**Background**

A toy brand that sells online wants a battery dancing robot for children from three years up. It is styled after a car: yellow armour on a grey body, with a tyre on each shoulder. Buyers see it first in a video, then take it out of a parcel. A robot that arrives loose, scuffed or unable to dance comes back.

The maker is a toy moulder with hand assembly lines. Its moulds may have one slide at most beside the two halves, and the line can't measure or adjust anything.

**Goals**

- Dance on the spot, standing free on a level floor, with moving arms, at 50 beats a minute or more.
- Play songs, and light the eyes and palms.
- One control for off, lights alone, and dance.
- Let a child turn the arms by hand at any time without harm to the drive.
- Dance for 4 hours on one set of cells.

**Constraints**

- 200,000 a year, at a factory cost of about 7 US dollars.
- No taller than 220 mm; no more than 450 g with cells.
- 4.5 V from AA cells (IEC LR6: up to 14.5 mm across, 49.2 to 50.5 mm long), drawing 1.6 W while dancing.
- Colours that can't rub off in the carton.
- Indoor use at 5 to 35 °C, including damp summer air. No water.
- EN 71-1: no opening at a moving part admits a 5 mm rod; projecting parts hold a 90 N pull; the toy survives falls of 850 mm onto a hard floor.
- IEC 62115: cells are reached only with a tool, and a reversed cell does no harm.

# The design

**What a dance asks of the drive**

The toy has to throw its weight from one foot to the other. At the 450 g limit that is 4.4 N to lift, once per beat, plus two arms to swing. The abuse cases are separate: a 90 N pull on whatever sticks out, a fall, and a child who forces an arm.

Separate servos for legs and arms would allow any dance, but each brings its own motor, gears and driver, and the cost aim rules that out. I use one motor that turns one way. Cranks set all the travels, so nothing needs a sensor or an adjustment.

**Rocking on two eccentrics**

Two equal gears mesh in the chest, 25.6 mm apart, and each carries an eccentric with a 2.3 mm throw. A leg hangs on each eccentric, and a closed slot steers it on a fixed boss 19 mm lower. The gears turn against each other, so both legs swing to the same side while one rises and the other sinks. If the cranks turned the same way, half a turn apart, the legs would lean in opposite directions and the soles would scrape apart and together.

The ankles are 45.6 mm apart. With one eccentric at its top and the other at its bottom they differ in height by 4.6 mm, which alone leans the body by atan(4.6/45.6) = 5.8°. With the centre of mass about 90 mm up, that shifts it 9 mm sideways. Each shoe's inner edge lies only a few millimetres from the middle, so the weight passes over one shoe. Each ankle is a free steel pin with 8° of roll, one way only, so the shoe of the lower leg tips onto its inner edge and leans the body further.

The boss sits low for the sake of the rod test. Each leg swings 6.9° each way, and the inner edge of its opening is 15 mm below the boss. The gap beside the post is 2 × 15 × 0.121 + 0.6 = 4.2 mm. With the boss 1 mm higher it would be 4.7 mm, and about 4.9 mm with the leg pushed to the end of its play, which would leave the moulds only a tenth of a millimetre to keep a child's finger out. With the boss 2 mm higher it would be 5.2 mm, and a 5 mm rod would enter.

**A motor that has to stand up**

Lifting 4.4 N on 2.3 mm takes 10 mN m; arms and friction add a few more. A flat 130-size motor gives 0.4 mN m at 4,200 rpm on the 4 V left after the diode, fuse and transistor. Three stages of 8:32 make 64:1. At 70% efficiency the cranks get 0.4 × 64 × 0.7 = 18 mN m at 66 rpm. A single worm stage needs fewer gears, but at about 35% the motor would have to give twice the torque for the same dance, and the current rises with it, against the four hours on one set of cells.

Laid fore and aft, the motor and its shaft take 25 + 9.5 = 34.5 mm. The front shell has 32.3 mm inside. So the motor stands upright and drives a crown gear, which turns the motion through 90°. The first two stages are module 0.5 and the last is 0.8, where the torque is highest.

Each crank gear runs on its own 6 mm journal in the gear plate. The eccentric overhangs it, and the shaft's head in the case takes the tilt, so 4.4 N on the leg puts 4.4 × 10.2/7.4 = 6 N on the journal. On 6 × 2.4 mm that is 0.4 MPa, so plain greased bearings are enough.

**Arms that dance and can be forced**

A second motor for the arms would cost money and space. Instead, a link from each leg rocks a 7 mm lever on the shoulder hub. The link's foot moves about 2.8 mm up and down, so the arm swings asin(2.8/7) = 24° each way.

The arm grips its hub through a rubber ring squeezed by 0.3 mm. The ring carries the swing and slips when a child turns the arm. A lug then meets a rib in the torso at 120° above or below level, which also keeps the palm lamp's wires from winding up. They run through the hub's bore, which is at least 4 mm wide.

**Fitting it all under 220 mm**

4.5 V means three AA cells. In the shoes they would lower the weight, but their wires would flex at every step. They stand side by side in the back of the torso, behind the door. Legs and links move in the middle, and the gearbox fills the front. That leaves no room for electronics, so the board, switch and speaker go in the head. The motor and supply pairs climb through the neck, and each pair ends in a plug.

The plus contacts lie 0.8 mm behind moulded posts. A cell's pip passes between the posts, and the flat end of a reversed cell doesn't. The door hooks in above and closes with one captive screw.

**Colour without paint**

Paint would rub in the carton, so the colour is in the resin, and every yellow area is a piece of its own. Shells, armour and arms are ABS. Polypropylene is cheaper, but it can't be solvent-cemented, and cement holds the armour on.

Head and torso split into front and back, so their bosses and sockets release in a straight pull. Shell walls are 2.2 mm; arms and door are 1.6 mm. Draft is 0.55° or 0.7° on most ribs and bosses, and 3° at the neck and leg openings, where the mould halves shut on each other. Only the shoulder hub and the shoulder armour need a slide.

Legs, links, hubs and most gears are acetal. The eccentrics are PA6, which runs well on acetal but swells in damp air: 2% of 9.7 mm is 0.2 mm, so they have 0.3 mm of play. At 200,000 a year, moulding suits all 42 plastic designs. Crank gears, eccentrics, links, hubs and tyres each serve both sides from one design. Contacts are stamped, and crank shafts and link pins are cold-headed. Motor, switch, speaker, lamps, plugs, screws and plain pins are bought.

**Building it without adjustment**

1. Build the shoes onto the legs, and the arms round their hubs.
2. Fill the gear case and screw on its plate. The crank gears are in time when the large hole of one faces the small hole of the other. Half-round dogs then set the eccentrics, so the gearbox with its legs can be run before it goes in.
3. Set the gearbox's three spigots into the front torso, add arms and links, screw on the back, and cement on the hip and chest armour.
4. Close the head round the neck, plugging in the leads on the way.
5. Cement on the head's side armour, the fins and the mask.

The fins are cemented across the head's seam, and the closed head locks the torso halves together. The owner can therefore change cells and nothing else. A failed toy is replaced, which I accept at this price.

**Check against the brief**

- Beat: 66 a minute at the rated load with 4 V at the motor; to be tested on run-down cells, which turn it more slowly. At the dance's 12 mN m, 50 beats need about 1.15 V a cell; if the cells sink below that within four hours, the gear ratio has to come down.
- Standing free while dancing: to be tested; it depends on floor friction and on the 8° ankle stops.
- Songs, lights and one control: provided for, with a speaker, lamps and a three-place slide switch. The board's circuit isn't drawn, and has to be tested.
- Forcing the arms: to be tested. I estimate that the ring slips at 20 to 30 mN m, but tolerances and grease could spread that from 9 to 52. The dance asks an estimated 5 of each arm.
- Supply: met, three cells give 4.5 V. The bay takes the largest: 43.9 mm of cells in 44.4 mm across, and 50.5 mm in 51.4 mm along. Power: to be tested; I estimate 4.5 V × 0.35 A = 1.6 W.
- Four hours: to be tested; it takes 1.4 Ah from each cell.
- Height: met, 200 mm at the crest.
- Mass: met, 370 g with cells.
- Colours: met, pigment in the resin.
- Damp air: to be tested; the eccentrics have room to swell. The compound gear, also PA6, hasn't: 2% of its 8 mm pitch radius takes up 2 × 0.16 × tan 20° = 0.12 mm of backlash, and 0.07 mm is drawn. It needs more backlash or another resin.
- 5 to 35 °C: to be tested, with the cells weakest in the cold.
- 5 mm rod: to be tested. The widest opening is 4.2 mm, and about 4.4 mm with the leg pushed to the end of its play.
- 90 N pull: to be tested. The stalk behind each tyre is one of the weakest places. If it were 3 mm thick, I estimate 40 MPa, which is close to what ABS bears, so it measures 4.5 mm fore and aft. The stress falls at least as fast as the thickness grows, to 40 × 3/4.5 = 27 MPa at most, and the fin's peg has 28 MPa. So thick a stalk may show sink marks on its back. The leg's slot is worse off: its wall has 50 MPa at 70 N on the shoe, so 64 MPa at 90 N, about where acetal yields. That wall has to be thicker.
- Falls: to be tested. The deck lands on the gear plate's shoulders, about 0.1 mm below it. At an estimated 750 N on 15 mm² they bear 50 MPa, which is too much for ABS, so they have to be broader.
- Cells behind a tool, and reversed cells: met.
- Mould slides and no adjustment: met.
- Cost: not costed; quotes are needed to set against the 7 US dollars. The single motor, the shared pieces and the lack of sensors and paint serve it.

design.py (build123d, millimetres) builds the pieces and their assembly, and ends with product, the parts list, where each made piece names the folder of its shop programs. Its other words: bodies: what moves as one, the first standing still; joins: how the copies of a body hold; joints: a tree, each at 0 in the pose drawn; holds_by: the pair that keeps a setting, or hand, or load; stops: copies that meet at the end of a range; loops: pins that close a linkage; couples: gears, screws, belts and cables; springs: their two ends; cables: drawn only; order: each copy with the way it comes from, and how far; show: about six seconds of the product at work; yearly: how many are made in a year; spec: the ratings, loads, sizes and flows of such a product; drives: what moves each axis; tools: tool points with their payload. Part 1 of 3:

FILE: design.py
"""Dancing toy robot. One motor rocks it from shoe to shoe and swings its arms; it plays a song and lights its eyes and palms.

The robot faces +y. Shells, armour, legs and gearbox are drawn as they lie in their moulds: x across, y the height
above the floor, z out of the seam between back and front.
"""

import math
from functools import cache
from typing import NamedTuple

from build123d import *


class Form(NamedTuple):
    """An egg-shaped skin. The powers say how full it is: 2 is an ellipse, more is squarer."""

    half: float  # half its width
    deep: float  # from the seam to its crown
    waist: float  # the y at which it is widest
    up: float  # from there to its top
    down: float  # and to its bottom
    power_up: float
    power_down: float
    power_across: float

    def grown(self, by):
        return self._replace(half=self.half + by, deep=self.deep + by, up=self.up + by, down=self.down + by)

    def end(self, rise):
        return (self.up, self.power_up) if rise > 0 else (self.down, self.power_down)

    def point(self, ray):
        """Where a ray from its middle meets it."""
        (length, m), n = self.end(ray.Y), self.power_across
        level = (abs(ray.X / self.half) ** n + abs(ray.Z / self.deep) ** n) ** (m / n) + abs(ray.Y / length) ** m
        return Vector(0, self.waist, 0) + ray * level ** (-1 / m)

    def height(self, x, y):
        """How far it stands from the seam at x, y."""
        (length, m), n = self.end(y - self.waist), self.power_across
        girth = max(1 - abs((y - self.waist) / length) ** m, 0) ** (n / m)
        return self.deep * max(girth - abs(x / self.half) ** n, 0) ** (1 / n)


# ---- All mouldings
WALL = 2.2
THIN = 1.6
DRAFT, SHUT_OFF = 0.7, 3  # the second for the edges of windows, where core and cavity shut on each other
FILLET, LEG_FILLET = 0.75, 1.1  # inside corners: half the wall of ribs and gearbox, and of the legs
GLUE = 0.04  # bond line under armour
PEG_D, PEG_HOLE, PEG_CLEAR = 2.5, 2.6, 3.1  # armour pegs at their tips; a hole that locates one, and one that only passes it
LIP_HIGH = 1.2  # tongue and rebate in the seams
SCREW_D, PILOT, CLEAR = 2.3, 1.8, 2.6  # tapping screws
BOSS_D, WELL_D, TUBE_D = 4.8, 4.9, 7.6
SCREW_GRIP = 5.5  # of thread in its boss
WELL_MOUTH = 3.6  # where a well grazes the skin, it is open by so much
MID_SCREW, ELBOW_SCREW, LONG_SCREW = 8, 10, 14

# ---- Head. Outlines run anticlockwise: x, y, then the bevel and the bow of the edge that arrives there.
HEAD = Form(41, 37, 149, 46, 41, 2.15, 2.5, 2)
CROWN = Form(43, 37, 149, 49, 41, 2.3, 2.5, 2)
HEAD_BASE = 118.8
CROWN_EDGE = [(18, 176.3, 4.4, -1.1), (25, 183.5, 3.6, 0), (28.6, 184.5, 2.5, 0), (28.2, 206, 1.2, 0)]
CREST_FLOOR, CREST_TOP, CREST_FOOT, CREST_HALF = 194.2, 200, 16, 10
CREST_BACK, CREST_FRONT = 12.5, 16
CREST_PANEL = [(-8.4, 194.9), (8.4, 194.9), (6.8, 198.6), (-6.8, 198.6)]
SHIELD_EDGE, SHIELD_TOP, SHIELD_LIFT = [(7.7, 147.2, 0.7, 0), (23.2, 165.3, 1.4, -2), (18.4, 173, 0.4, 0), (8.9, 168.6, 1.7, 0)], (1.1, 1.5), 1.8
CHEEK_EDGE, CHEEK_LIFT = [(0.25, 119.3, 0.3, 0), (20.6, 121.6, 0.4, 0.6), (24.4, 128.2, 0.9, -0.6), (30.7, 131, 0.9, -0.6), (21.9, 153.3, 0.4, 1.3), (0.25, 132.9, 1.4, -1.4)], 1.1
GRILLE_Y, GRILLE_SLOT, GRILLE_LIP, GRILLE_SUNK = 150.6, 1.8, 0.6, 0.6
GRILLE_ARCS = [(12.9, 36), (8.7, 37), (3.9, 40)]  # radius, half angle
SWITCH_Y, SWITCH_TRAVEL, KNOB_LONG, KNOB_HIGH = 141.3, 6, 9.4, 7.8  # three places: off, lights, dance
KNOB_PAD = 33.4  # the flat that the knob slides on
JAW_EDGE, JAW_DEEP = [(24, 116.4), (36.2, 117), (39, 122.6), (40.4, 128.5), (24, 129.8)], 11
JAW_TAB, JAW_TAB_DEEP = [(26, 113.2), (30.4, 113.2), (32.4, 117.4), (26, 117.4)], 4
COLLAR_HALF, COLLAR_DEEP = 27.2, 26
HEAD_SCREWS = [(23.8, 186.9, MID_SCREW), (28.6, 125.3, LONG_SCREW)]
EYE_X, EYE_Y, EYE_D, EYE_RIM, EYE_BAR, EYE_FACE = 12.5, 155, 12, 0.9, 21, 35.4
EYE_BAR_WIDE, EYE_BAR_THICK, LENS_SCREWS = 9, 2.4, (-21.6, 0, 21.6)  # a screw on each side of each eye: a thumb's 70 N gives 22 MPa
MOUTH_EDGE, MOUTH_LIFT = [(7, 124, 1, 0), (15, 133, 1.2, 0), (12, 143, 1.2, 0), (4, 147, 1.2, 0)], 1.7
BROW_EDGE, BROW_LIFT = [(0, 159, 1, 0), (7, 163.5, 1, 0), (24, 165.5, 1, -1), (30, 172, 0.6, 0), (25, 182.6, 0.6, 0), (17.5, 175.6, 0.6, 0)], 2.6

# ---- Head armour: each lobe's corners at its foot and on its face, and the bow of the arriving edge
UPPER_LOBE = Form(45.7, 41.7, 149, 50.7, 45.7, 2.15, 2.5, 2)
UPPER_CORNERS = [(18.7, 173.2, 25.8, 172, 0), (29, 156, 33.3, 160.2, 0), (47.5, 171, 46, 171.8, 0), (41, 183, 40.5, 181.4, 0), (31.5, 182, 34.8, 180.6, 0)]
LOWER_LOBE = Form(45.8, 41, 149, 49, 46, 2.15, 2.8, 2)
LOWER_CORNERS = [(22.3, 153.6, 25.4, 153, 0), (31.7, 129.5, 33.4, 130.6, -1.3), (50, 128, 49, 129.2, 0), (50, 146, 49, 145.2, 0), (28.4, 163.6, 29.4, 162.2, 0)]
LOBE_WALL = 1.8
HEAD_PEGS = [(32.5, 145), (31, 171.5)]
EAR_Y, EAR_D, EAR_OUT = 161.3, 10.4, 44.5
MOUNT_EDGE, MOUNT_DEEP = [(29, 177), (35.5, 177), (32.7, 183), (32.7, 190), (29, 190)], 7.5
FIN_PEG_Y, FIN_PEG_HALF, FIN_PEG_LOW, FIN_PEG_HIGH = 186.3, 4.5, -3.5, 2.1  # a square tenon: 90 N on the tip gives 28 MPa
FIN_EDGE = [(3, -7.6), (10, -5.4), (10, 2), (3, 10), (-4, 12.6), (-9, 7.8), (-6.4, -3.6)]  # forward and upward from its peg
FIN_BEND, FIN_THICK = [(39.4, 176), (34.8, 187), (27, 199)], 3.6

# ---- Torso
TORSO = Form(40, 34.5, 74, 63, 37.5, 2, 2.4, 2.5)
DECK = 112.5
NECK_HALF, NECK_DEEP, NECK_FLANGE, NECK_GROOVE = 15, 12, 2, DECK + 0.3 + WALL * 0.8
DOOR_HALF, DOOR_LOW, DOOR_HIGH, DOOR_GAP = 23.6, 51.2, 109.9, 0.25
DOOR_LEVEL = 26  # the z at which door and recess have these sizes
HOOK_X, HOOK_WIDE, HOOK_TOP = 7.4, 4.6, 25
TAB_HALF, TAB_LOW, TAB_SEAT, DOOR_SCREW_Y = 4.2, 42.3, 19.6, 46
STRAP_EDGE, STRAP_LIFT = [(5.4, 93.8, 0.6, 0), (5.4, 116, 0.5, 0)], 2.4
RING_Y, RING_OUT, RING_IN, RING_LIFT, DOME_R, DOME_LIFT = 86.9, 12, 8.3, 1.1, 16, 2.3
WING_EDGE, WING_LIFT = [(11.8, 99.6, 0.8, 0), (17.5, 95, 0.7, 0), (24.3, 85.4, 0.9, -0.9), (25.2, 75.8, 0.9, -0.3), (28.9, 75, 0.7, 0), (33.2, 71.2, 0.7, 0), (33.3, 74.3, 0.4, 0), (35.8, 82.4, 0.4, 0), (23.8, 98.8, 1.6, 0.5)], 1.7
APRON_EDGE, APRON_LIFT = [(23, 48.4, 0.8, 0.4), (32.4, 52.8, 0.8, 0.3), (32.6, 62.6, 0.4, 0), (23.6, 58.4, 0.9, -0.4), (11.4, 73.6, 0.9, 0.3), (7.5, 75.1, 0.9, 0.3)], 1.4
PIPES = [((19.9, 92.8), (6.6, 73.9), 4.8, 4), ((24.2, 84.4), (13.8, 68.8), 4.0, 4), ((26.9, 74.3), (18.8, 63.4), 3.6, 3)]  # from, to, across, links
TORSO_SCREWS = [(36.2, 81.9, LONG_SCREW), (-36.2, 81.9, LONG_SCREW), (0, 39.8, LONG_SCREW)]
HIP_BLOCK, HIP_BLOCK_LIFT = [(34, 70.6, 1, 0), (38, 65, 1.2, 0), (41, 63.6, 1, 0), (44.8, 71.7, 1.2, 0), (40.8, 79.2, 1.2, 0), (35.8, 78.6, 1.2, 0), (33.8, 74, 1, 0)], 3.7
HIP_STRIP, HIP_STRIP_LIFT = [(32.9, 52.5, 0.6, 0), (35.5, 49.6, 0.8, 0), (43, 57, 0.6, 0), (43, 67, 0.6, 0), (37.4, 68.4, 0.6, 0), (33.1, 63, 0.6, 0)], 1.7
HIP_PEGS, CHEST_PEGS = [(36.4, 73.5)], [(17, 84), (17, 102)]
CHEST_EDGE, CHEST_LIFT = [(8, 71, 1.2, 0), (24, 76, 1.2, 0), (36.4, 70, 0.6, 0), (36.4, 76, 0.6, 0), (30.5, 84, 1.2, 0), (29.5, 92, 1.2, 0), (27.6, 103, 1.2, 0), (23, 108.4, 1.2, 0), (10, 109.5, 1.2, 0)], 2.1
DOOR_SCREW_NECK, DOOR_SCREW_HOLE, TAB_THICK, TAB_RING = 1.7, 2.1, 1.5, 5.4  # the screw's thread is driven through the tab once, and stays behind it
BELT_RIBS = [(50, 14), (57, 20), (64, 24)]  # height and half length

# ---- Bay for three AA cells (IEC LR6: 14.5 across at most, 49.2 to 50.5 long)
CELL_D, CELL_LONG, CELL_PITCH = 14.3, 50.3, 14.7
BAY_HALF, BAY_FLOOR, BAY_LOW, BAY_HIGH = 22.2, 11, 52.8, 107.8
CONTACT_T, CONTACT_WIDE, CONTACT_HIGH, CONTACT_CORNER, CONTACT_SLOT = 0.3, 11, 12, 0.8, 0.9
DIMPLE_D, DIMPLE_HIGH = 4.4, 1.1  # it meets a cell's pip, or centres a spring
# The plus dimple lies 0.8 behind two posts, which a pip (5.5 across at most, 1 long at least) passes and a flat end (7 across) doesn't.
POST_THICK, PLUS_POSTS, MINUS_POSTS = 1.3, (3.1, 9), (4.2, 6)  # distance from the cell's axis, and height
# Conical spring of four turns, 0.8 N/mm: 3.2 N on the shortest cell and 4.3 on the longest. The minus posts stop it at 4.9 N and 820 MPa.
SPRING_WIRE, SPRING_BASE, SPRING_TIP, SPRING_FREE = 0.5, 8, 4, 8
SPRING_FITTED = BAY_HIGH - BAY_LOW - CELL_LONG - 2 * CONTACT_T - DIMPLE_HIGH
SIGN_LONG, SIGN_WIDE, SIGN_DEEP, SIGN_BAR = 32, 8, 0.3, 1.2  # a cell's outline with its poles, sunk into the floor (IEC 62115)
LUG_WIDE, LUG_LONG, LUG_HOLE = 2.6, 4, 1.2  # it ends 0.9 short of the leg
CATCH_HALF, CATCH_OUT, CATCH_Z = 1.3, 0.5, BAY_FLOOR + CONTACT_HIGH + 0.15  # a ramp on the end wall: a contact passes it unbent in its slot, and is pushed back under it
BARB, BARB_BITE = [(0, 1), (0.4, 2.2), (0.4, 5), (0, 5)], 0.1  # on each side edge of a contact: out, and up from the floor

# ---- Gearbox: 8:32 three times, 64:1
PINION_TEETH, WHEEL_TEETH, FINE, COARSE, SHIFT, BACKLASH = 8, 32, 0.5, 0.8, 0.4, 0.14
FINE_SPAN, COARSE_SPAN = FINE * (PINION_TEETH + WHEEL_TEETH) / 2, COARSE * (PINION_TEETH + WHEEL_TEETH) / 2 + 0.3
CRANK_X, CRANK_Y, THROW = COARSE * WHEEL_TEETH / 2, 72, 2.3
IDLER_X = 8.5
IDLER_Y = CRANK_Y - math.sqrt(COARSE_SPAN**2 - (CRANK_X - IDLER_X) ** 2)
CROWN_Y = IDLER_Y + math.sqrt(FINE_SPAN**2 - IDLER_X**2)
AXLE_D, AXLE_LONG = 2, 20
SHAFT_D, SHAFT_HEAD_D, SHAFT_HEAD, SHAFT_TOP = 2.5, 3.6, 2.8, 4.4
JOURNAL_D, DOG_HIGH, TIMING_R = 6, 1.5, 8  # of the crank gear
RUN, SEAT, PRESS = 0.12, 0.04, 0.06  # play of a bearing and of a trapped axle; interference of acetal or PA6 on steel
FLOAT, LEAD_IN = 0.1, 0.4  # between a gear and each of its thrust faces; chamfer
PLATE_BACK, PLATE_FRONT, AXLE_START = 2.5, 4, 2.7
GEAR_BACK, GEAR_FRONT, IDLER_FRONT, CROWN_BACK, MOTOR_DEPTH = 4.3, 8.6, 11.5, 12, 17
CROWN_IN, CROWN_OUT, CROWN_TIP, CROWN_ROOT = 7.6, 8.7, 1.7, 2.8  # its teeth: radii, and distances from the motor's axis
# The teeth push the crown gear onto its thrust post, and so it is drawn. Tipped in its bore it loses 0.06 of 0.95 in depth: contact ratio 1.25.
CROWN_THRUST, CROWN_HUB_END, CROWN_PLAY = 8.65, 20.2, 0.08
GATE_R, GATE_POCKET_D, GATE_SUNK = 5.1, 2.2, 0.6  # the compound gear's gate lies in a pocket of its wheel, which hides the vestige
MOTOR_WIDE, MOTOR_FLAT, MOTOR_LONG, MOTOR_SHAFT = 20, 15, 25, 9.5  # 130 size
MOTOR_FACE, MOTOR_SEAT = CROWN_Y + CROWN_OUT + 5.4, MOTOR_DEPTH + MOTOR_FLAT / 2 + 0.05
PINION_START, PINION_LONG = 3.2, 7.2  # its bore is blind, and bottoms on the shaft's end
CASE_SCREWS = [(22, 89.4), (-22, 89.4), (-2.8, 50.2)]
# The gearbox stands in the front torso on three spigots: x, y, diameter, and the depths of the socket's mouth and of the spigot's end.
SPIGOTS = [(*at, BOSS_D + 0.1, 10.7, 15) for at in CASE_SCREWS[:2]] + [(IDLER_X, IDLER_Y, BOSS_D, 19.6, AXLE_START + AXLE_LONG + 1.55)]
PLATE_HALF, PLATE_TOP = 18.5, DECK - WALL - 0.15  # in a fall the deck lands on the plate's shoulders: 750 N on 15 mm2
GUIDE_Y, GUIDE_D, GUIDE_WALL = 53, 5, 3.2  # just above the shell, so that the leg hardly sweeps its opening

# ---- Legs and shoes
LEG_X, LEG_WIDE, LEG_PLATE, LEG_DEEP, LEG_FACE = 22.8, 9.6, 2.9, 7.6, 1.5
LEG_SWING, LEG_GAP = math.degrees(math.atan(THROW / (CRANK_Y - GUIDE_Y))), 0.3  # beside the post the opening gapes 4.2 at most: no 5 mm rod gets in
ECCENTRIC_D, ECCENTRIC_RIM, ECCENTRIC_FLANGE = 10, 12.5, 1.3
ECCENTRIC_PLAY = 0.3  # in the leg's eye, with room for the PA6 to swell in damp air
LINK_X, LINK_LOW, LINK_LONG, LINK_BACK, LINK_THICK, LINK_PIN_D, LINK_PIN_LONG = 25.5, 80, 18.5, 5.65, 2.2, 2.5, 8
ANKLE_HIGH, ANKLE_PIN_D, ANKLE_PIN_LONG = 12, 2, 12
ANKLE_ROLL = 8  # one way only, from square to the leg: the outer edge up. With more the toy would rock itself over.
FLUTE_X, FLUTE_WIDE, FLUTE_DEEP = 2.9, 1, 0.4
SHOE = Form(23.6, 24.4, 14, 31, 40.5, 2.2, 2.1, 2.4)
SOLE, SPLAY, SHOE_OUT = 1.2, 10, 3.1
SEAM_LIFT, SEAM_WIDE, SEAM_PLACES = 0.45, 1.1, (-12.4, -7)  # the piping of the heel
TONGUE_EDGE, TONGUE_LIFT = [(-8.5, 9), (8.5, 9), (7, 26), (-7, 26)], 1  # on the instep
CUFF_AT, CUFF_FOOT, CUFF_WIDE, CUFF_LONG, CUFF_TAPER, CUFF_TOP, CUFF_SLOPE = (-0.8, 1), 13, 27.4, 24.6, 10, 29, 23
SOLE_SCREWS, SOLE_SEAT = [(0, -17), (7.5, 26)], 3.4

# ---- Arms: x along the shoulder's axis from the split line, y along the forearm
SHOULDER_X, SHOULDER_Z, SHOULDER_TILT, ROOT_D, ROOT_LONG = 39.7, 99.8, 5, 21, 4.2
HUB_D, HUB_BORE, HUB_FLANGE, HUB_WALL, FACE_CONE = 10, 4.6, 14, 3.6, 2
HUB_START, HUB_TAIL_D, HUB_RIB = -20.6, 6.6, (19.2, 20.8, 93.1)  # a second bearing, inboard of the lever: the rib's two x, and its foot
LEVER, BALL_D = 7, 4
LEVER_X = (LINK_X - SHOULDER_X) / math.cos(math.radians(SHOULDER_TILT))
RING_BORE, RING_CORD, RING_X, RING_SQUEEZE = 7, 1.5, 5.3, 0.3  # O-ring of 70 Shore, greased: it carries the arm's swing, and slips before the motor stalls
# A lug on the arm meets a rib in the torso, so that a forced arm loads the linkage only as far as the slip ring holds
POSE_LIMIT, STOP_R, STOP_HIGH, STOP_HALF, STOP_PLAY = 120, 7.8, 1.9, 2.5, 0.3  # degrees above and below level
FOREARM_DIP, FOREARM_OUT = 42, 4
SHOULDER_BALL, SHOULDER_R, ELBOW, ELBOW_R = (6, 0, 0), 9.6, (18.4, 12, -13.8), 8
FOREARM = [(22, 7.4), (22.3, 8.5), (35, 7.6)]  # along, radius
SLEEVE_SLANT = 15  # of the step at which the upper arm's sleeve ends in the elbow
ELBOW_SCREW_Y, WRIST_D, HAND_ROLL = 16.2, 7.6, 118
WRIST_FLAT = 3  # from its axis: it sets the hand's roll
PALM_HALF, PALM_START, PALM_END, PALM_BACK, PALM_FRONT, PALM_Y, PALM_LENS_D = 7.6, 36.4, 49.8, 5.4, 2.7, 43.1, 7
FINGERS = [(-5.2, 43.5, -20, 15), (-1.6, 47, -7, 17.5), (3.6, 47, 3, 17), (4.8, 42.5, 46, 16)]  # root, spread, length; the thumb lies in the hand's plane
FINGER_D = 5
GUARD = [(7, 11.8), (22.3, 8.5 + GLUE), (35, 7.6 + GLUE)]  # its inside: along, radius
TYRE_D, TYRE_WIDE, TYRE_GROOVES, TYRE_AT, TYRE_YAW = 31, 11, 24, (24.3, -1.5, 21.4), 28
STALK_END, STALK_R, STALK_THICK, TYRE_PEG_D, TYRE_SEAT = (21.6, 21.9), 7.3, 4.5, 4, 1.6  # 90 N on the tyre gives 27 MPa at most in the stalk
STALK_FOOT = [(5.5, 12), (5.2, 2), (9.4, -4)]  # x and height, with the arm hanging
STALK_BACK, STALK_LEAN = (5, -11.3, 0), (0.08, -1, 0.14)  # a point of its back, and the way that faces
STALK_HEEL = [(5.2, -12.9, 3.2), (9.2, -12.4, -4.2), (14.4, -11.3, 3)]
GUSSET_PITCH, GUSSET_LONG, GUSSET_SLANT, GUSSET_GAP = 4.4, 20, 33, 1  # two ribs on the stalk's front, from peg to cap, that keep so far behind the tyre
SADDLES = [(7.6, 0), (12.3, -4), (17, -7)]  # x and lower end of the ribs under the cap, which are cemented to the arm and tie its halves
PAULDRON_FACETS = [((0.33, -0.92, 0.2), 12), ((0.7, -0.6, 0.38), 11.7), ((0.85, 0, 0.53), 11.4), ((0.1, -0.75, 0.65), 11.4), ((0.25, 0, 0.97), 12.4), ((0.1, 0.98, 0.15), 11.8), ((0.6, 0.66, 0.45), 11.6)]  # way and distance from the shoulder's ball
PAULDRON_ROUND = 3
PAULDRON_EDGE = [(2.5, 50), (4.6, -3.2), (13.6, -12.2), (32, -8.4)]  # its rim seen from behind
PAULDRON_RIM, PAULDRON_TAB = ((26, -2.3, -9.8), (-0.05, -0.36, 0.93)), [(6, -4), (7, -8.2), (9.4, -8.2), (10.8, -4)]  # a plane shortens its front

# ---- Board and speaker
BOARD_HALF, BOARD_LOW, BOARD_HIGH, BOARD_T, BOARD_TOP, BOARD_SCREW = 19, 123, 145.6, 1.6, 23.2, (15.5, 136)
SPEAKER_D, SPEAKER_Y, SPEAKER_FACE = 27, 161.5, 27
# Keyed JST sockets on the board's front, where the open head shows them; only the lamps' plugs, which are all wired alike, can change places.
SERIES = {"XH": (2.5, 4.9, 5.75, 7, 9.8), "PH": (2, 3.9, 4.5, 6, 8), "ZH": (1.5, 3, 3.5, 4.5, 5.6)}  # pitch, length beyond the pins, width, height, height with the plug
CONNECTORS = {"Supply": ("XH", 2), "Motor": ("PH", 2), "Speaker": ("ZH", 3), "Lamp": ("ZH", 2)}  # series and ways
SOCKETS = {"cells": ("Supply", -3.7, 127, 0), "motor": ("Motor", 4.3, 126.4, 0), "speaker": ("Speaker", -10.7, 140.6, 90),  # kind, x, y, turn
           "right palm": ("Lamp", 11, 126.4, 0), "left palm": ("Lamp", -11, 126.4, 0), "right eye": ("Lamp", 15.7, 142.6, 0), "left eye": ("Lamp", -15.7, 142.6, 0)}

# ---- The pose
CRANK_TURN = 2.5
ARM_SWING = {1: 0, -1: 29}


# ======== Shapes that many pieces use


def sin(degrees):
    return math.sin(math.radians(degrees))


def cos(degrees):
    return math.cos(math.radians(degrees))


def tan(degrees):
    return math.tan(math.radians(degrees))


@cache
def skin(form):
    """The half of a form that lies above its seam."""
    steps = [1.1 * (k / 13 - 1) for k in range(27)]
    net = [[form.point(Vector(2 * s, 2 * t, 1 - s * s - t * t)) for s in steps] for t in steps]
    sheet = Face.make_surface_from_array_of_points(net, tol=0.004, min_deg=3, max_deg=3)
    slab = Solid.make_box(200, 200, 80, Plane((-100, form.waist - 100, 0)))
    return min(slab.split(sheet, Keep.ALL), key=lambda half: half.volume)


def seam(form):
    """A form's section at its seam."""
    return skin(form).faces().filter_by(GeomType.PLANE)[0]


def pair(shape):
    return [shape, shape.mirror(Plane.YZ)]


def fused(*shapes):
    with BuildPart() as whole:
        add(list(shapes))
    return whole.part


def capped(shape, r):
    """A block, post or slot with its upper end and its upright corners rounded."""
    foot = shape.bounding_box().min.Z
    with BuildPart() as cap:
        add(shape)
        fillet([edge for edge in cap.edges() if edge.center().Z > foot + 0.1], r)
    return cap.part


def roots(room):
    """The edges at which ribs and bosses stand on the curved wall of a room."""
    wall = room.faces().sort_by(SortBy.AREA).filter_by(GeomType.BSPLINE)[-1]
    return [edge for edge in wall.edges() if edge.center().Z > 1]


def inset(points, by):
    """An anticlockwise polygon with each edge moved inward: by one amount, or by one for each arriving edge."""
    by = by if isinstance(by, list) else [by] * len(points)
    points, moved = [Vector(p[0], p[1]) for p in points], []
    for k, here in enumerate(points):
        after = (k + 1) % len(points)
        a, b = (here - points[k - 1]).normalized(), (points[after] - here).normalized()
        corner = here + (b * by[k] - a * by[after]) / a.cross(b).Z
        moved.append((corner.X, corner.Y))
    return moved


def prism(points, z0, z1, draft=DRAFT):
    """A polygon at z0, drawn to z1; it narrows by the draft on the way."""
    ends = ((points, z0), (inset(points, abs(z1 - z0) * tan(draft)), z1))
    return Solid.make_loft([Wire.make_polygon([(x, y, z) for x, y in outline]) for outline, z in ends], ruled=True)


def block(x0, x1, y0, y1, z0, z1, draft=DRAFT, r=0):
    """A rectangle at z0 with corners of radius r, drawn to z1; it narrows by the draft on the way."""
    ends = []
    for z, less in ((z0, 0), (z1, abs(z1 - z0) * tan(draft))):
        with BuildSketch(Plane(((x0 + x1) / 2, (y0 + y1) / 2, z))) as section:
            wide, high = abs(x1 - x0) - 2 * less, abs(y1 - y0) - 2 * less
            RectangleRounded(wide, high, r - less) if r else Rectangle(wide, high)
        ends.append(section.sketch.wire())
    return Solid.make_loft(ends, ruled=True)


def post(x, y, d, z0, z1, draft=DRAFT):
    """A circle at z0, drawn to z1; it narrows by the draft on the way."""
    base, high = Plane((x, y, z0), x_dir=(0, 1, 0), z_dir=(0, 0, z1 - z0)), abs(z1 - z0)
    return Solid.make_cone(d / 2, d / 2 - high * tan(draft), high, base) if draft else Solid.make_cylinder(d / 2, high, base)


def slot(x, y, long, wide, z0, z1, draft=0, angle=0):
    """A round-ended slot along x, long overall."""
    with BuildPart() as shape:
        with BuildSketch(Plane.XY.offset(z0)):
            with Locations((x, y)):
                SlotOverall(long, wide, rotation=angle)
        extrude(amount=z1 - z0, taper=draft)
    return shape.part


def turned(profile, origin=(0, 0, 0), along=(0, 0, 1), seam_way=None):
    """A profile of (distance along the axis, radius), turned about that axis."""
    along = Vector(along).normalized()
    out = Vector(seam_way or ((0, 1, 0) if abs(along.Z) > 0.95 else (0, 0, -1)))
    out = (out - along * out.dot(along)).normalized()
    outline = Wire.make_polygon([Vector(origin) + along * a + out * r for a, r in profile])
    return Solid.revolve(Face(outline), 360, Axis(origin, along))


def ball(centre, r, poles=(0, 0, 1)):
    return Solid.make_sphere(r, Plane(centre, z_dir=poles))


def both_sides(half, top=(0.5, 0)):
    """A symmetric outline from its right half; top is the bevel and bow of the edge across its upper end."""
    arriving = [row[2:] for row in half[1:]] + [top]
    left = [(-x, y, *edge) for (x, y, *_), edge in zip(half, arriving)][::-1]
    return half[1:] + left if half[0][0] == 0 else half + left


def bevelled(edge):
    """The corners at foot and face of a plate with that outline."""
    face = inset(edge, [row[2] for row in edge])
    return [(x, y, *corner, bow) for (x, y, _, bow), corner in zip(edge, face)]


def plate(base, top, corners, less=0):
    """A raised plate on the form base, with its face on the form top and bevels between. With less: the hollow under it."""
    top = top.grown(-less) if less else top
    foot, face = inset([c[:2] for c in corners], less), inset([c[2:4] for c in corners], less)

    def along(outline, k):
        a, b = Vector(outline[k - 1]), Vector(outline[k])
        out = Vector((b - a).Y, -(b - a).X).normalized() * corners[k][4]
        return [a + (b - a) * t + out * 4 * t * (1 - t) for t in (0, 0.25, 0.5, 0.75, 1)]

    levels = [[], [], [], []]
    for k in range(len(corners)):
        low = [Vector(p.X, p.Y, base.grown(0.3 - less).height(p.X, p.Y) - 0.5) for p in along(foot, k)]
        high = [Vector(p.X, p.Y, max(top.grown(0.15).height(p.X, p.Y), q.Z + 1)) for p, q in zip(along(face, k), low)]
        under = [Vector(p.X, p.Y, -8) for p in along(inset(foot, -0.12), k)]
        over = [Vector(p.X, p.Y, top.deep + 3) for p in along(inset(face, 0.12), k)]
        for level, points in zip(levels, (under, low, high, over)):
            level.append(Edge.make_spline(points, parameters=list(range(5))))
    with BuildPart() as raised:
        add(skin(top))
        add(Solid.make_loft([Wire(level) for level in levels], ruled=True), mode=Mode.INTERSECT)
    return raised.part


def relief(base, lift, edge):
    return plate(base, base.grown(lift), bevelled(edge))


def lip(form, y0, y1, tongue):
    """Between two heights: the tongue on a front shell's rim, or the rebate for it in the rear shell."""
    outer, inner, z0, z1 = (1.05, WALL - 0.05, 0, -LIP_HIGH) if tongue else (0.95, WALL + 0.3, 0, LIP_HIGH + 0.1)
    play = 0 if tongue else 0.3
    with BuildPart() as band:
        extrude(seam(form.grown(-outer)) - seam(form.grown(-inner)), amount=abs(z1 - z0), dir=(0, 0, z1 - z0))
        add(block(-60, 60, y0 - play, y1 + play, -5, 5, 0), mode=Mode.INTERSECT)
    return band.part


def well(x, y, screw, wider=0):
    """The well that a shell's screw lies in."""
    return post(x, y, WELL_D + 2 * wider, screw - SCREW_GRIP - wider, 40, -0.55)


def screw_holes(screws):
    return [hole for x, y, long in screws for hole in (well(x, y, long), post(x, y, CLEAR + 0.15, -1, long - SCREW_GRIP + 1, 0.55))]


def pilot(x, y, z0, z1):
    """The hole that a tapping screw enters at z0."""
    return post(x, y, PILOT + 0.08, z0, z1, 0.55)


def pilots(screws):
    return [pilot(x, y, -0.5, SCREW_GRIP + 3) for x, y, *_ in screws]


def peg_tip(form, x, y):
    return form.grown(-WALL).height(x, y) - 1


def pegs(form, spots, tops):
    """Pegs that reach through the shell's wall from armour whose faces lie on the forms tops."""
    return [post(x, y, PEG_D, peg_tip(form, x, y), 45, -0.55) & skin(top.grown(-0.9)) for (x, y), top in zip(spots, tops)]


def peg_hole(form, x, y, long, wide):
    floor = peg_tip(form, x, y) - 0.5
    return slot(x, y, long, wide, floor, 42, -0.55) if long > wide else post(x, y, wide, floor, 42, -0.55)


def peg_holes(form, spots, wider=0):
    """For a left and a right piece of armour."""
    return [peg_hole(form, side * x, y, PEG_HOLE + 2 * wider, PEG_HOLE + 2 * wider) for x, y in spots for side in (1, -1)]


def spanning_peg_holes(form, spots, wider=0):
    """For armour that spans both sides: one hole locates it, the slot across from that clocks it, and the other two are clear."""
    (x0, y0), (x1, y1) = spots
    close, clear = PEG_HOLE + 2 * wider, PEG_CLEAR + 2 * wider
    return [peg_hole(form, x0, y0, close, close), peg_hole(form, -x0, y0, 2 * clear - close, close), *pair(peg_hole(form, x1, y1, clear, clear))]


# ======== Head

HEAD_SCREW_PLACES = [(side * x, y, long) for x, y, long in HEAD_SCREWS for side in (1, -1)]
COLLAR_FOOT = DECK + 0.15


def crest(deep, less=0):
    """The ridge on the crown: a trapezoid with a sloping end."""
    low, high = CREST_FLOOR - 1 - 2.5 * less, CREST_TOP - less
    foot = [(x * (CREST_FOOT - less), low, -1) for x in (-1, 1)] + [(x * (CREST_HALF + 1 - less), low, deep + 1 - 1.5 * less) for x in (1, -1)]
    top = [(x * (CREST_HALF - less / 2), high, -1) for x in (-1, 1)] + [(x * (CREST_HALF - 1.5 - less / 2), high - 0.4, deep - 8 - less / 2) for x in (1, -1)]
    return Solid.make_loft([Wire.make_polygon(foot), Wire.make_polygon(top)], ruled=True)


@cache
def head_body(less, crest_deep):
    """Half a head without its surface relief: dome, crown, crest, jaws and collar. With less: the room inside."""
    crown_corners = bevelled(both_sides(CROWN_EDGE))
    with BuildPart() as head:
        add(skin(HEAD.grown(-less)))
        add(plate(HEAD, CROWN, crown_corners, less))
        flat = [(-CREST_FOOT + 3, CREST_FLOOR - less), (CREST_FOOT - 3, CREST_FLOOR - less), (CREST_FOOT + 9, 203 - less), (-CREST_FOOT - 9, 203 - less)]
        add(prism(flat, -1, 30, -DRAFT), mode=Mode.SUBTRACT)
        add(block(-50, 50, 90, HEAD_BASE + less, -1, 40, -DRAFT), mode=Mode.SUBTRACT)
        add(crest(crest_deep, less))
        add(pair(prism(inset(JAW_EDGE, less), 0, JAW_DEEP - less, 6)))
        with BuildSketch(Plane.XZ.offset(-HEAD_BASE - 4)):
            Ellipse(COLLAR_HALF - less, COLLAR_DEEP - less)
        collar = extrude(amount=20, mode=Mode.PRIVATE)
        add(collar & block(-50, 50, COLLAR_FOOT + less * 0.8, 150, 0, 30))
        add(block(-60, 60, 90, 220, 0, -10, 0), mode=Mode.SUBTRACT)
    return head.part


def neck_notch(wider=0):
    """The opening in the collar's floor that closes round the torso's neck."""
    return block(-NECK_HALF - 0.1 - wider, NECK_HALF + 0.1 + wider, DECK - 3, HEAD_BASE, -1, NECK_DEEP + 0.1 + wider, SHUT_OFF)


def notch_rim(shell):
    """The long edges of that opening. Their chamfers lead the neck in, and clear its fillets."""
    in_floor = shell.edges().filter_by_position(Axis.Y, DECK, NECK_GROOVE + 0.5).filter_by_position(Axis.Z, 1, NECK_DEEP + 0.2)
    return [edge for edge in in_floor if abs(edge.center().X) < NECK_HALF + 0.2 and edge.length > 5]


def grille_slot(r, angle):
    with BuildPart() as cut:
        with BuildSketch(Plane.XY.offset(30)):
            SlotArc(Edge.make_circle(r, Plane((0, GRILLE_Y)), 90 - angle, 90 + angle), GRILLE_SLOT)
        extrude(amount=11, taper=-1)
    return cut.part


def grille_lips():
    """A shallow recess with square ends round each slot."""
    wide = GRILLE_SLOT / 2 + GRILLE_LIP
    with BuildPart() as lips:
        with BuildSketch(Plane((0, GRILLE_Y, 30))):
            for r, angle in GRILLE_ARCS:
                half = angle + math.degrees(wide / r)
                with BuildLine():
                    outer, inner = (CenterArc((0, 0), r + way * wide, 90 - half, 2 * half) for way in (1, -1))
                    Line(outer @ 0, inner @ 0)
                    Line(outer @ 1, inner @ 1)
                make_face()
        extrude(amount=11)
        add(skin(HEAD.grown(SHIELD_LIFT - GRILLE_SUNK)), mode=Mode.SUBTRACT)
    return lips.part


def jaw_tabs():
    return pair(prism(JAW_TAB, 0, JAW_TAB_DEEP, 6))


def switch_window(wider=0):
    return slot(0, SWITCH_Y, KNOB_LONG + SWITCH_TRAVEL + 0.6 + 2 * wider, KNOB_HIGH + 0.4 + 2 * wider, KNOB_PAD - 1, 40)


def make_rear_head():
    with BuildPart() as room:
        add(head_body(WALL, CREST_BACK))
        # screw tubes, board bosses, the knob's flat and the speaker's seat
        add([post(x, y, TUBE_D, 0, 32, -DRAFT) for x, y, _ in HEAD_SCREW_PLACES], mode=Mode.SUBTRACT)
        add(pair(post(*BOARD_SCREW, BOSS_D, BOARD_TOP, 38, -DRAFT)), mode=Mode.SUBTRACT)
        add(block(-12.4, 12.4, SWITCH_Y - 6, SWITCH_Y + 5.2, KNOB_PAD, 40, -DRAFT), mode=Mode.SUBTRACT)
        add(block(-11.6, 11.6, SWITCH_Y - 5, SWITCH_Y + 5, KNOB_PAD, 26, -DRAFT))
        seat = [(SPEAKER_FACE - 2, SPEAKER_D / 2 + GLUE), (SPEAKER_FACE, SPEAKER_D / 2 + GLUE), (SPEAKER_FACE, SPEAKER_D / 2 - 0.6), (38, SPEAKER_D / 2 - 0.8), (38, SPEAKER_D / 2 + 1.2), (SPEAKER_FACE - 2, SPEAKER_D / 2 + 1)]
        add(turned(seat, (0, SPEAKER_Y, 0)), mode=Mode.SUBTRACT)
    with BuildPart() as shell:
        add([head_body(0, CREST_BACK), *jaw_tabs()])
        add(relief(HEAD, SHIELD_LIFT, both_sides(SHIELD_EDGE, SHIELD_TOP)) - grille_lips())
        add(prism(CREST_PANEL, 2, 20, -DRAFT) - crest(CREST_BACK - 1.2), mode=Mode.SUBTRACT)
        add(pair(relief(HEAD, CHEEK_LIFT, CHEEK_EDGE)))
        add(room.part, mode=Mode.SUBTRACT)
        add(neck_notch(), mode=Mode.SUBTRACT)
        chamfer(notch_rim(shell), LEAD_IN)
        add([grille_slot(*arc) for arc in GRILLE_ARCS] + [switch_window()], mode=Mode.SUBTRACT)
        add(screw_holes(HEAD_SCREW_PLACES) + peg_holes(HEAD, HEAD_PEGS), mode=Mode.SUBTRACT)
        add(pair(pilot(*BOARD_SCREW, BOARD_TOP - 0.5, BOARD_TOP + 7.3)), mode=Mode.SUBTRACT)
        add(lip(HEAD, 134, 178, tongue=False), mode=Mode.SUBTRACT)
    return shell.part


def eye_holes(wider=0):
    return pair(post(EYE_X, EYE_Y, EYE_D + 0.4 + 2 * wider, 26, 39, 0.55))


def make_front_head():
    with BuildPart() as room:
        add(head_body(WALL, CREST_FRONT))
        add([post(x, y, BOSS_D + 0.6, 0, 32, -DRAFT) for x, y, _ in HEAD_SCREW_PLACES], mode=Mode.SUBTRACT)
        add([post(x, EYE_Y, BOSS_D, EYE_BAR + EYE_BAR_THICK, 38, -DRAFT) for x in LENS_SCREWS], mode=Mode.SUBTRACT)
    with BuildPart() as mouth:
        add(relief(HEAD, MOUTH_LIFT, both_sides(MOUTH_EDGE, (1.2, 0))))
        add([slot(x, 134.5, 13 - abs(x) / 2, 1.6, 25, 42, angle=90) - skin(HEAD.grown(0.7)) for x in (-8, -4, 0, 4, 8)], mode=Mode.SUBTRACT)
    with BuildPart() as shell:
        add([head_body(0, CREST_FRONT), *jaw_tabs()])
        add(mouth.part)
        add(pair(post(EYE_X, EYE_Y, EYE_D + 3.6, 28, 40, 3) & skin(HEAD.grown(EYE_RIM))))
        add(room.part, mode=Mode.SUBTRACT)
        add(neck_notch(), mode=Mode.SUBTRACT)
        chamfer(notch_rim(shell), LEAD_IN)
        add(eye_holes(), mode=Mode.SUBTRACT)
        add(pilots(HEAD_SCREW_PLACES) + spanning_peg_holes(HEAD, HEAD_PEGS), mode=Mode.SUBTRACT)
        add([pilot(x, EYE_Y, EYE_BAR + 2, HEAD.height(x, EYE_Y) - THIN) for x in LENS_SCREWS], mode=Mode.SUBTRACT)
        add(lip(HEAD, 134, 178, tongue=True))
    return shell.part


@cache
def lobes(less):
    """The two lobes of armour on one side of the head, with half an ear between them. With less: the hollow under them."""
    r, out = EAR_D / 2 - less, EAR_OUT - less
    with BuildPart() as armour:
        add(plate(HEAD, UPPER_LOBE, UPPER_CORNERS, less))
        add(plate(HEAD, LOWER_LOBE, LOWER_CORNERS, less))
        add(turned([(36, 0), (36, r), (out - 1.6, r), (out - 0.3, r - 1.3), (out, 0)], (0, EAR_Y, 0), (1, 0, 0)) & block(30, 50, 150, 170, 0, 9, 0))
    return armour.part


def fin_socket():
    play = 0.02
    return block(27, 35, FIN_PEG_Y + FIN_PEG_LOW - play, FIN_PEG_Y + FIN_PEG_HIGH + play, 0, FIN_PEG_HALF + play, 0.55)


@cache
def side_armour_blank():
    with BuildPart() as armour:
        add(lobes(0))
        add(prism(MOUNT_EDGE, 0, MOUNT_DEEP, 1.5))
        add(lobes(LOBE_WALL), mode=Mode.SUBTRACT)
        add(fin_socket(), mode=Mode.SUBTRACT)
    return armour.part


@cache
def make_right_head_armour():
    with BuildPart() as armour:
        add(side_armour_blank())
        add(skin(HEAD.grown(GLUE)), mode=Mode.SUBTRACT)
        add(pegs(HEAD, HEAD_PEGS, (LOWER_LOBE, UPPER_LOBE)))
    return armour.part


def left(piece):
    with BuildPart() as mirrored:
        add(mirror(piece, Plane.YZ, mode=Mode.PRIVATE))
    return mirrored.part


def make_left_head_armour():
    return left(make_right_head_armour())


def make_mask():
    with BuildPart() as brow:
        add(relief(HEAD, BROW_LIFT, both_sides(BROW_EDGE, (0.6, 1.1))))
        add([slot(x, 169.5, 9 - abs(x) / 2, 1.6, 25, 42, angle=90) - skin(HEAD.grown(1.7)) for x in (-4, 0, 4)], mode=Mode.SUBTRACT)
        add(pair(post(EYE_X, EYE_Y, EYE_D + 3.8, 26, 42, -DRAFT)), mode=Mode.SUBTRACT)
        add(pair(lobes(LOBE_WALL / 2)), mode=Mode.SUBTRACT)
    with BuildPart() as mask:
        add(pair(side_armour_blank()) + [brow.part])
        add(skin(HEAD.grown(GLUE)), mode=Mode.SUBTRACT)
        add([peg for one in pegs(HEAD, HEAD_PEGS, (LOWER_LOBE, UPPER_LOBE)) for peg in pair(one)])
    return mask.part


def fin_bend(out):
    """All that lies inward of the fin's curved face, moved out by so much."""
    arc = [(y - FIN_PEG_Y, x + out) for x, y in FIN_BEND]
    with BuildPart() as inward:
        with BuildSketch(Plane.YZ):
            with BuildLine():
                ThreePointArc(*arc)
                Polyline(arc[2], (30, arc[2][1]), (30, 0), (-30, 0), (-30, arc[0][1]), arc[0])
            make_face()
        extrude(amount=30, both=True)
    return inward.part


@cache
def make_right_fin():
    """z points outward from the middle of the head, y up from the peg, x forward."""
    with BuildPart() as fin:
        add(prism(inset(FIN_EDGE, -0.2), 46, 24, 1))
        split(bisect_by=Plane((0, FIN_EDGE[4][1], FIN_BEND[2][0] + FIN_THICK), z_dir=(0, cos(35), -sin(35))), keep=Keep.BOTTOM)
        add(fin_bend(FIN_THICK), mode=Mode.INTERSECT)
        add(fin_bend(0), mode=Mode.SUBTRACT)
        root, tip = MOUNT_EDGE[2][0], MOUNT_EDGE[0][0] + 0.2
        add(block(-FIN_PEG_HALF, FIN_PEG_HALF, FIN_PEG_LOW, FIN_PEG_HIGH, root + 0.05, tip, 0.55, 0.6))
        add(block(-FIN_PEG_HALF - 0.5, FIN_PEG_HALF + 0.5, FIN_PEG_LOW, FIN_PEG_HIGH + 0.4, root + 0.05, 40, -DRAFT) & fin_bend(FIN_THICK / 2))  # its shoulder bears on the mount
        add(block(-FIN_PEG_HALF + THIN, FIN_PEG_HALF - THIN, FIN_PEG_LOW + THIN, FIN_PEG_HIGH - THIN, tip, 35, 1), mode=Mode.SUBTRACT)
    return fin.part


def make_left_fin():
    return left(make_right_fin())


def make_knob():
    """z = 0 on the flat that it slides on."""
    with BuildPart() as knob:
        add(block(-8.2, 8.2, -4.7, 4.7, -1.3, -0.1, 0))  # keeps it in the window
        add(slot(0, 0, KNOB_LONG, KNOB_HIGH, -0.1, 5.2, 2))
        chamfer(knob.edges().group_by(Axis.Z)[-1], 0.7)
        add([block(x - 0.55, x + 0.55, -2.7, 2.7, 5, 5.8, 12) for x in (-2, 0, 2)])
        add(block(-1.6, 1.6, -1.6, 1.6, -1.3, 3.4, 0.55), mode=Mode.SUBTRACT)  # takes the switch's 3 x 3 lever
    return knob.part


def lamp_socket(x, top):
    """A tube that holds a 3 mm lamp by its barrel, behind a lens whose inside is at z = top."""
    return turned([(top - 4.6, 1.53), (top + 0.3, 1.53), (top + 0.3, 2.6), (top - 4.6, 2.5)], (x, 0, 0))

def make_eye_lens():
    """z as in the front head."""
    r = EYE_D / 2
    with BuildPart() as lens:
        add(slot(0, 0, 2 * LENS_SCREWS[-1] + 7, EYE_BAR_WIDE, EYE_BAR, EYE_BAR + EYE_BAR_THICK, DRAFT))
        add(pair(turned([(EYE_BAR, 0), (EYE_BAR, r + 0.15), (EYE_FACE - 0.6, r - 0.05), (EYE_FACE + 0.3, r - 1.6), (EYE_FACE + 0.7, 0)], (EYE_X, 0, 0))))
        add(pair(post(EYE_X, 0, EYE_D - 2.6, EYE_BAR, EYE_FACE - 1.2, 1)), mode=Mode.SUBTRACT)
        add(pair(lamp_socket(EYE_X, EYE_FACE - 1.2)))
        add([post(x, 0, CLEAR, EYE_BAR - 1, EYE_FACE, 0) for x in LENS_SCREWS], mode=Mode.SUBTRACT)
    return lens.part


# ======== Torso

SHOULDER_AT, SHOULDER_WAY = (SHOULDER_X, SHOULDER_Z, 0), (cos(SHOULDER_TILT), sin(SHOULDER_TILT), 0)
BAY_MIDDLE, CELL_Z = (BAY_LOW + BAY_HIGH) / 2, BAY_FLOOR + CELL_D / 2 + 0.02
ANKLE_Y = LEG_FACE - LEG_DEEP / 2


def coned(at, r, way):
    """How far along the shoulder's axis a face lies at radius r. Such faces are slightly coned, for draft."""
    return at + way * (r - HUB_D / 2) * tan(FACE_CONE)


def shoulder_boss(less):
    r, end = ROOT_D / 2 - less, -0.1 - less * HUB_WALL / WALL
    with BuildPart() as boss:
        add(turned([(-12, 0), (-12, r), (coned(end, r, -1), r), (coned(end, 0, -1), 0)], SHOULDER_AT, SHOULDER_WAY))
        if less == WALL:
            fillet(boss.edges().filter_by(GeomType.CIRCLE).sort_by(Axis.X)[-1], FILLET)
    return boss.part


def over_deck(less):
    return block(-50, 50, DECK - less, 150, 0, 40, -DRAFT)


def neck(less):
    """With less: the way through it."""
    wall = less * THIN / WALL
    tube = block(-NECK_HALF + wall, NECK_HALF - wall, DECK - 4 - less / 2, NECK_GROOVE + THIN + 2 * less, -1, NECK_DEEP - wall, SHUT_OFF)
    return capped(tube, FILLET) if less else tube


@cache
def torso_body(less):
    """Half a torso without its surface relief: shell, shoulder bosses and neck. With less: the room inside."""
    with BuildPart() as torso:
        add(skin(TORSO.grown(-less)))
        add(over_deck(less), mode=Mode.SUBTRACT)
        add(pair(shoulder_boss(less)))
        add(neck(less))
        if not less:
            add(block(-NECK_HALF - NECK_FLANGE, NECK_HALF + NECK_FLANGE, NECK_GROOVE + 0.05, NECK_GROOVE + THIN + 0.3, 0, NECK_DEEP + NECK_FLANGE))
        add(block(-60, 60, 20, 150, 0, -20, 0), mode=Mode.SUBTRACT)
        if not less:  # the roots of the neck's groove
            in_groove = torso.edges().filter_by_position(Axis.Y, DECK - 0.5, NECK_GROOVE + 0.5).filter_by_position(Axis.Z, 1, NECK_DEEP + 0.1)
            fillet([edge for edge in in_groove if abs(edge.center().X) < NECK_HALF and edge.length > 5], FILLET)
    return torso.part


def lug_track(wider=0, outer=1):
    """The recess in the shoulder's face that the arm's lug runs in.."""
    r, floor = STOP_R + STOP_PLAY + wider, -STOP_HIGH - STOP_PLAY - wider
    return turned([(coned(floor, 0, 1), 0), (coned(floor, r, 1), r), (coned(outer, r, -1), r), (coned(outer, 0, -1), 0)], SHOULDER_AT, SHOULDER_WAY)


def hub_bearings(wider=0):
    """The bores for a hub: its journal in the shell, and its tail in the rib."""
    return [Solid.make_cylinder((d + RUN) / 2 + wider, long, Plane(Vector(SHOULDER_AT) + Vector(SHOULDER_WAY) * start, z_dir=SHOULDER_WAY))
            for d, start, long in ((HUB_D, -6, 12), (HUB_TAIL_D, HUB_START - 1.5, 5))]


def hub_ribs(deep):
    x0, x1, foot = HUB_RIB
    return pair(block(x0, x1, foot, DECK, 0, deep, -0.55))


def leg_openings(leg_deep, wider=0):
    """The half holes in the seam. They fan out from the guide, as the posts swing."""
    half = LEG_WIDE / 2 + LEG_GAP + (LEG_DEEP - LEG_FACE + 1) * (tan(SHUT_OFF) - tan(0.55)) + wider
    fan = [(LEG_X + way * (half + (GUIDE_Y - y) * tan(LEG_SWING)), y) for way, y in ((-1, 30), (1, 30), (1, 52), (-1, 52))]
    return pair(prism(fan, -1, leg_deep + wider, SHUT_OFF))


def pipe(start, end, d, links):
    """A jointed pipe, half sunk into the back."""
    sunk = TORSO.grown(-0.25)
    a, b = (Vector(x, y, sunk.height(x, y)) for x, y in (start, end))
    step, r = (b - a).length / links, d / 2
    profile = [(-1.2, 0)] + [p for k in range(links) for p in ((k * step, r - 0.45), (k * step + 0.4, r), ((k + 1) * step - 0.4, r))] + [(links * step, r - 0.45), (links * step, 0)]
    return turned(profile, a, b - a)


@cache
def back_relief():
    """The back with its strap, ring, wings, pipes and apron, which run across door and torso alike."""
    with BuildPart() as ring:
        add(turned([(30, RING_IN - 1), (38, RING_IN + 0.6), (38, RING_OUT - 0.8), (30, RING_OUT + 0.8)], (0, RING_Y, 0)))
        add(skin(TORSO.grown(RING_LIFT)), mode=Mode.INTERSECT)
    with BuildPart() as dome:
        add(ball((0, RING_Y - 1.6, TORSO.height(0, RING_Y) + DOME_LIFT - DOME_R), DOME_R, (1, 0, 0)))
        add(post(0, RING_Y, 2 * RING_IN + 1, 30, 40), mode=Mode.INTERSECT)
    with BuildPart() as strap:
        add(relief(TORSO, STRAP_LIFT, both_sides(STRAP_EDGE)))
        add(block(-20, 20, DECK - 0.05, 150, 0, 40, -DRAFT), mode=Mode.SUBTRACT)
    with BuildPart() as back:
        add(torso_body(0))
        add([ring.part, relief(TORSO, APRON_LIFT, both_sides(APRON_EDGE, (0.9, 0)))] + pair(relief(TORSO, WING_LIFT, WING_EDGE)))
        add(dome.part)
        add(strap.part)
        add([one for row in PIPES for one in pair(pipe(*row))])
    return back.part


def door_outline(wider, draft):
    """Door or recess, as a prism through the back."""
    z0 = 18
    wider += (DOOR_LEVEL - z0) * tan(draft)
    return block(-DOOR_HALF - wider, DOOR_HALF + wider, DOOR_LOW - wider, DOOR_HIGH + wider, z0, 42, draft, 1.4 + wider)


def bay(wider=0):
    return block(-BAY_HALF - wider, BAY_HALF + wider, BAY_LOW - wider, BAY_HIGH + wider, BAY_FLOOR - wider, 42, -0.55)


def tab_recess(wider=0):
    with BuildPart() as recess:
        add(block(-TAB_HALF - 0.9 - wider, TAB_HALF + 0.9 + wider, 41.9 - wider, DOOR_LOW + 0.3, TAB_SEAT - wider, 40, -DRAFT))
        add(block(-7 - wider, 7 + wider, 48.2 - wider, DOOR_LOW + 0.4, TAB_SEAT + 4 - wider, 40, -DRAFT))
    return recess.part


def hook_ways(y0, y1, z0, z1, wider=0):
    half = HOOK_WIDE / 2 + 0.5 + wider
    return pair(block(HOOK_X - half, HOOK_X + half, y0, y1, z0, z1, 0.55))


def hook_pockets(wider=0):
    """Under the torso's edge, for the door's hooks."""
    return hook_ways(DOOR_HIGH - 0.5 - wider, DOOR_HIGH + 1.4 + wider, BAY_FLOOR - 3, HOOK_TOP + 0.15 + wider, wider)


def hook_notches(wider=0):
    return hook_ways(BAY_HIGH - 2, DOOR_HIGH + DOOR_GAP + 0.2, 40, HOOK_TOP - 2.2 - wider, wider)


# Each contact: the end of the bay (1 at the top), the x of its middle, and how many cells it meets.
CONTACTS = [(1, -CELL_PITCH, 1), (1, CELL_PITCH / 2, 2), (-1, -CELL_PITCH / 2, 2), (-1, CELL_PITCH, 1)]


def bay_end(end):
    return BAY_HIGH if end > 0 else BAY_LOW


CATCHES = [(end, x if cells == 1 else 0) for end, x, cells in CONTACTS]


def catch(end, x):
    wall = bay_end(end)
    with BuildPart() as ramp:
        with BuildSketch(Plane.YZ.offset(x)):
            Polygon(*[(wall + end * y, CATCH_Z + z) for y, z in ((-CATCH_OUT, -0.3), (0.5, -0.3), (0.5, 2), (-CATCH_OUT, 0.3))[::end]], align=None)
        extrude(amount=CATCH_HALF, both=True)
    return ramp.part


def catch_ways():
    """Slots in the bay's floor, through which the core forms the catches; they lean on three sides. The solder lugs pass through two of them."""
    def section(end, x, z):
        lean = (CATCH_Z - z) * tan(SHUT_OFF)
        half, back, front = CATCH_HALF + 0.25 + lean, 0.15 + (CATCH_Z - z) * tan(0.55), CATCH_OUT + 0.25 + lean
        return Wire.make_polygon([(x + across, bay_end(end) + end * out, z) for across, out in ((-half, back), (half, back), (half, -front), (-half, -front))])

    return [Solid.make_loft([section(end, x, z) for z in (BAY_FLOOR - 2, CATCH_Z)], ruled=True) for end, x in CATCHES]


def plus_end(k):
    """The outer cells have their plus at the top, the middle one at the bottom."""
    return 1 if k else -1


def contact_holders():
    """Posts that stand off each end wall, keep the contacts against it and stop the cells; and the ribs between the cells."""
    shapes = [catch(*place) for place in CATCHES]
    for end in (1, -1):
        y0, y1 = bay_end(end) - end * CONTACT_SLOT, bay_end(end) - end * (CONTACT_SLOT + POST_THICK)
        for k in (-1, 0, 1):
            (near, high), far = PLUS_POSTS if plus_end(k) == end else MINUS_POSTS, CELL_PITCH / 2 + 1
            shapes += [block(k * CELL_PITCH + way * near, k * CELL_PITCH + way * far, y0, y1, BAY_FLOOR - 0.5, BAY_FLOOR + high, 0.55) for way in (1, -1)]
        half = CELL_PITCH / 2 - CONTACT_WIDE / 2 - BARB[1][0] + BARB_BITE
        for x in (-1.5 * CELL_PITCH, -end * CELL_PITCH / 2, 1.5 * CELL_PITCH):  # the barbs bite into these
            shapes.append(block(x - half, x + half, bay_end(end) + end * 0.5, y0 - end * 0.5, BAY_FLOOR - 0.5, BAY_FLOOR + 5.9, 0.55))
    return shapes + pair(block(CELL_PITCH / 2 - 0.7, CELL_PITCH / 2 + 0.7, BAY_LOW + 8, BAY_HIGH - 8, BAY_FLOOR - 0.5, BAY_FLOOR + 3))


def cell_sign(k):
    """Shows which way round a cell goes."""
    pole, bar = SIGN_LONG / 2 - SIGN_WIDE / 2, SIGN_WIDE - 3
    with BuildPart() as sign:
        with BuildSketch(Plane((k * CELL_PITCH, BAY_MIDDLE, BAY_FLOOR - SIGN_DEEP), x_dir=(plus_end(k), 0, 0), z_dir=(0, 0, 1))):
            Rectangle(SIGN_WIDE, SIGN_LONG)
            with Locations((0, SIGN_LONG / 2)):
                Rectangle(SIGN_WIDE / 2, 3)
            with Locations((0, pole), (0, -pole)):
                Rectangle(bar, SIGN_BAR, mode=Mode.SUBTRACT)
            with Locations((0, pole)):
                Rectangle(SIGN_BAR, bar, mode=Mode.SUBTRACT)
        extrude(amount=1)
    return sign.part


def flank_collar_top(screw):
    return screw - SCREW_GRIP + 2.6


def hip_peg_mouths(wider=0):
    """Under the hip armour the peg's hole is open outward, so that it leaves no feather edge.."""
    (x, y), half = HIP_PEGS[0], PEG_HOLE / 2 - 0.2 + wider
    return pair(block(x, x + 5, y - half, y + half, peg_tip(TORSO, x, y) + 0.5 - wider, 20, -0.55))


def well_mouths():
    """The wells in the flanks and in the underside graze the skin; they are open outward, and leave no feather edge."""
    (x, y, flank), _, (_, low, under) = TORSO_SCREWS
    half = WELL_MOUTH / 2
    return pair(block(x, x + 5, y - half, y + half, flank_collar_top(flank), 20, -0.55)) + [block(-half, half, low - 5, low, under - SCREW_GRIP, 18, -0.55)]


def make_rear_torso():
    with BuildPart() as room:
        add(torso_body(WALL))
        add(bay(1.4), mode=Mode.SUBTRACT)
        add(block(-DOOR_HALF - 1.5, DOOR_HALF + 1.5, DOOR_LOW - 1.5, DOOR_HIGH + 2, 19, 42, -DRAFT), mode=Mode.SUBTRACT)
        add(block(-8.4, 8.4, 40, BAY_LOW, TAB_SEAT - 3.8, 40, -DRAFT), mode=Mode.SUBTRACT)  # holds the door's nut, and joins the bay's wall
        add([post(x, y, TUBE_D - 0.8, 0, 30, -DRAFT) for x, y, _ in TORSO_SCREWS] + hub_ribs(22), mode=Mode.SUBTRACT)
    with BuildPart() as cells:
        add([bay(), *(cell_sign(k) for k in (-1, 0, 1))])
        add(contact_holders(), mode=Mode.SUBTRACT)
    with BuildPart() as shell:
        add(back_relief())
        add([post(x, y, TUBE_D - 0.4, 0, flank_collar_top(long)) for x, y, long in TORSO_SCREWS[:2]])  # collars of the wells in the flanks
        add(room.part, mode=Mode.SUBTRACT)
        add(door_outline(DOOR_GAP, -0.55) - skin(TORSO.grown(-THIN - 0.45)), mode=Mode.SUBTRACT)
        add([cells.part, tab_recess()], mode=Mode.SUBTRACT)
        add(hook_pockets() + hook_notches() + catch_ways(), mode=Mode.SUBTRACT)
        add(leg_openings(LEG_DEEP - LEG_FACE + 0.5) + [one for bearing in hub_bearings() for one in pair(bearing)], mode=Mode.SUBTRACT)
        add(pair(lug_track()), mode=Mode.SUBTRACT)
        add(screw_holes(TORSO_SCREWS) + peg_holes(TORSO, HIP_PEGS), mode=Mode.SUBTRACT)
        add(well_mouths() + hip_peg_mouths(), mode=Mode.SUBTRACT)
        with BuildSketch(Plane((0, DOOR_SCREW_Y, TAB_SEAT - 1.7))):
            RegularPolygon(2.48, 6, major_radius=False)  # an ISO 4032 M2.5 nut is pressed in
        extrude(amount=-2.6, mode=Mode.SUBTRACT)
        add(post(0, DOOR_SCREW_Y, 2.8, TAB_SEAT - 3, TAB_SEAT + 1, 0), mode=Mode.SUBTRACT)
        add(lip(TORSO, 55, 76, tongue=False), mode=Mode.SUBTRACT)
    return shell.part


def spigot_socket(x, y, d, mouth, end):
    """With a lead-in, a step for the spigot's end."""
    r, floor = d / 2, TORSO.grown(-WALL).height(x, y) - 0.5
    return turned([(mouth - 1, 0), (mouth - 1, r + 0.6), (mouth, r + 0.6), (mouth + 0.7, r + 0.03), (end + 0.05, r - 0.01), (end + 0.05, r - 0.7), (floor, r - 0.85), (floor, 0)], (x, y, 0))
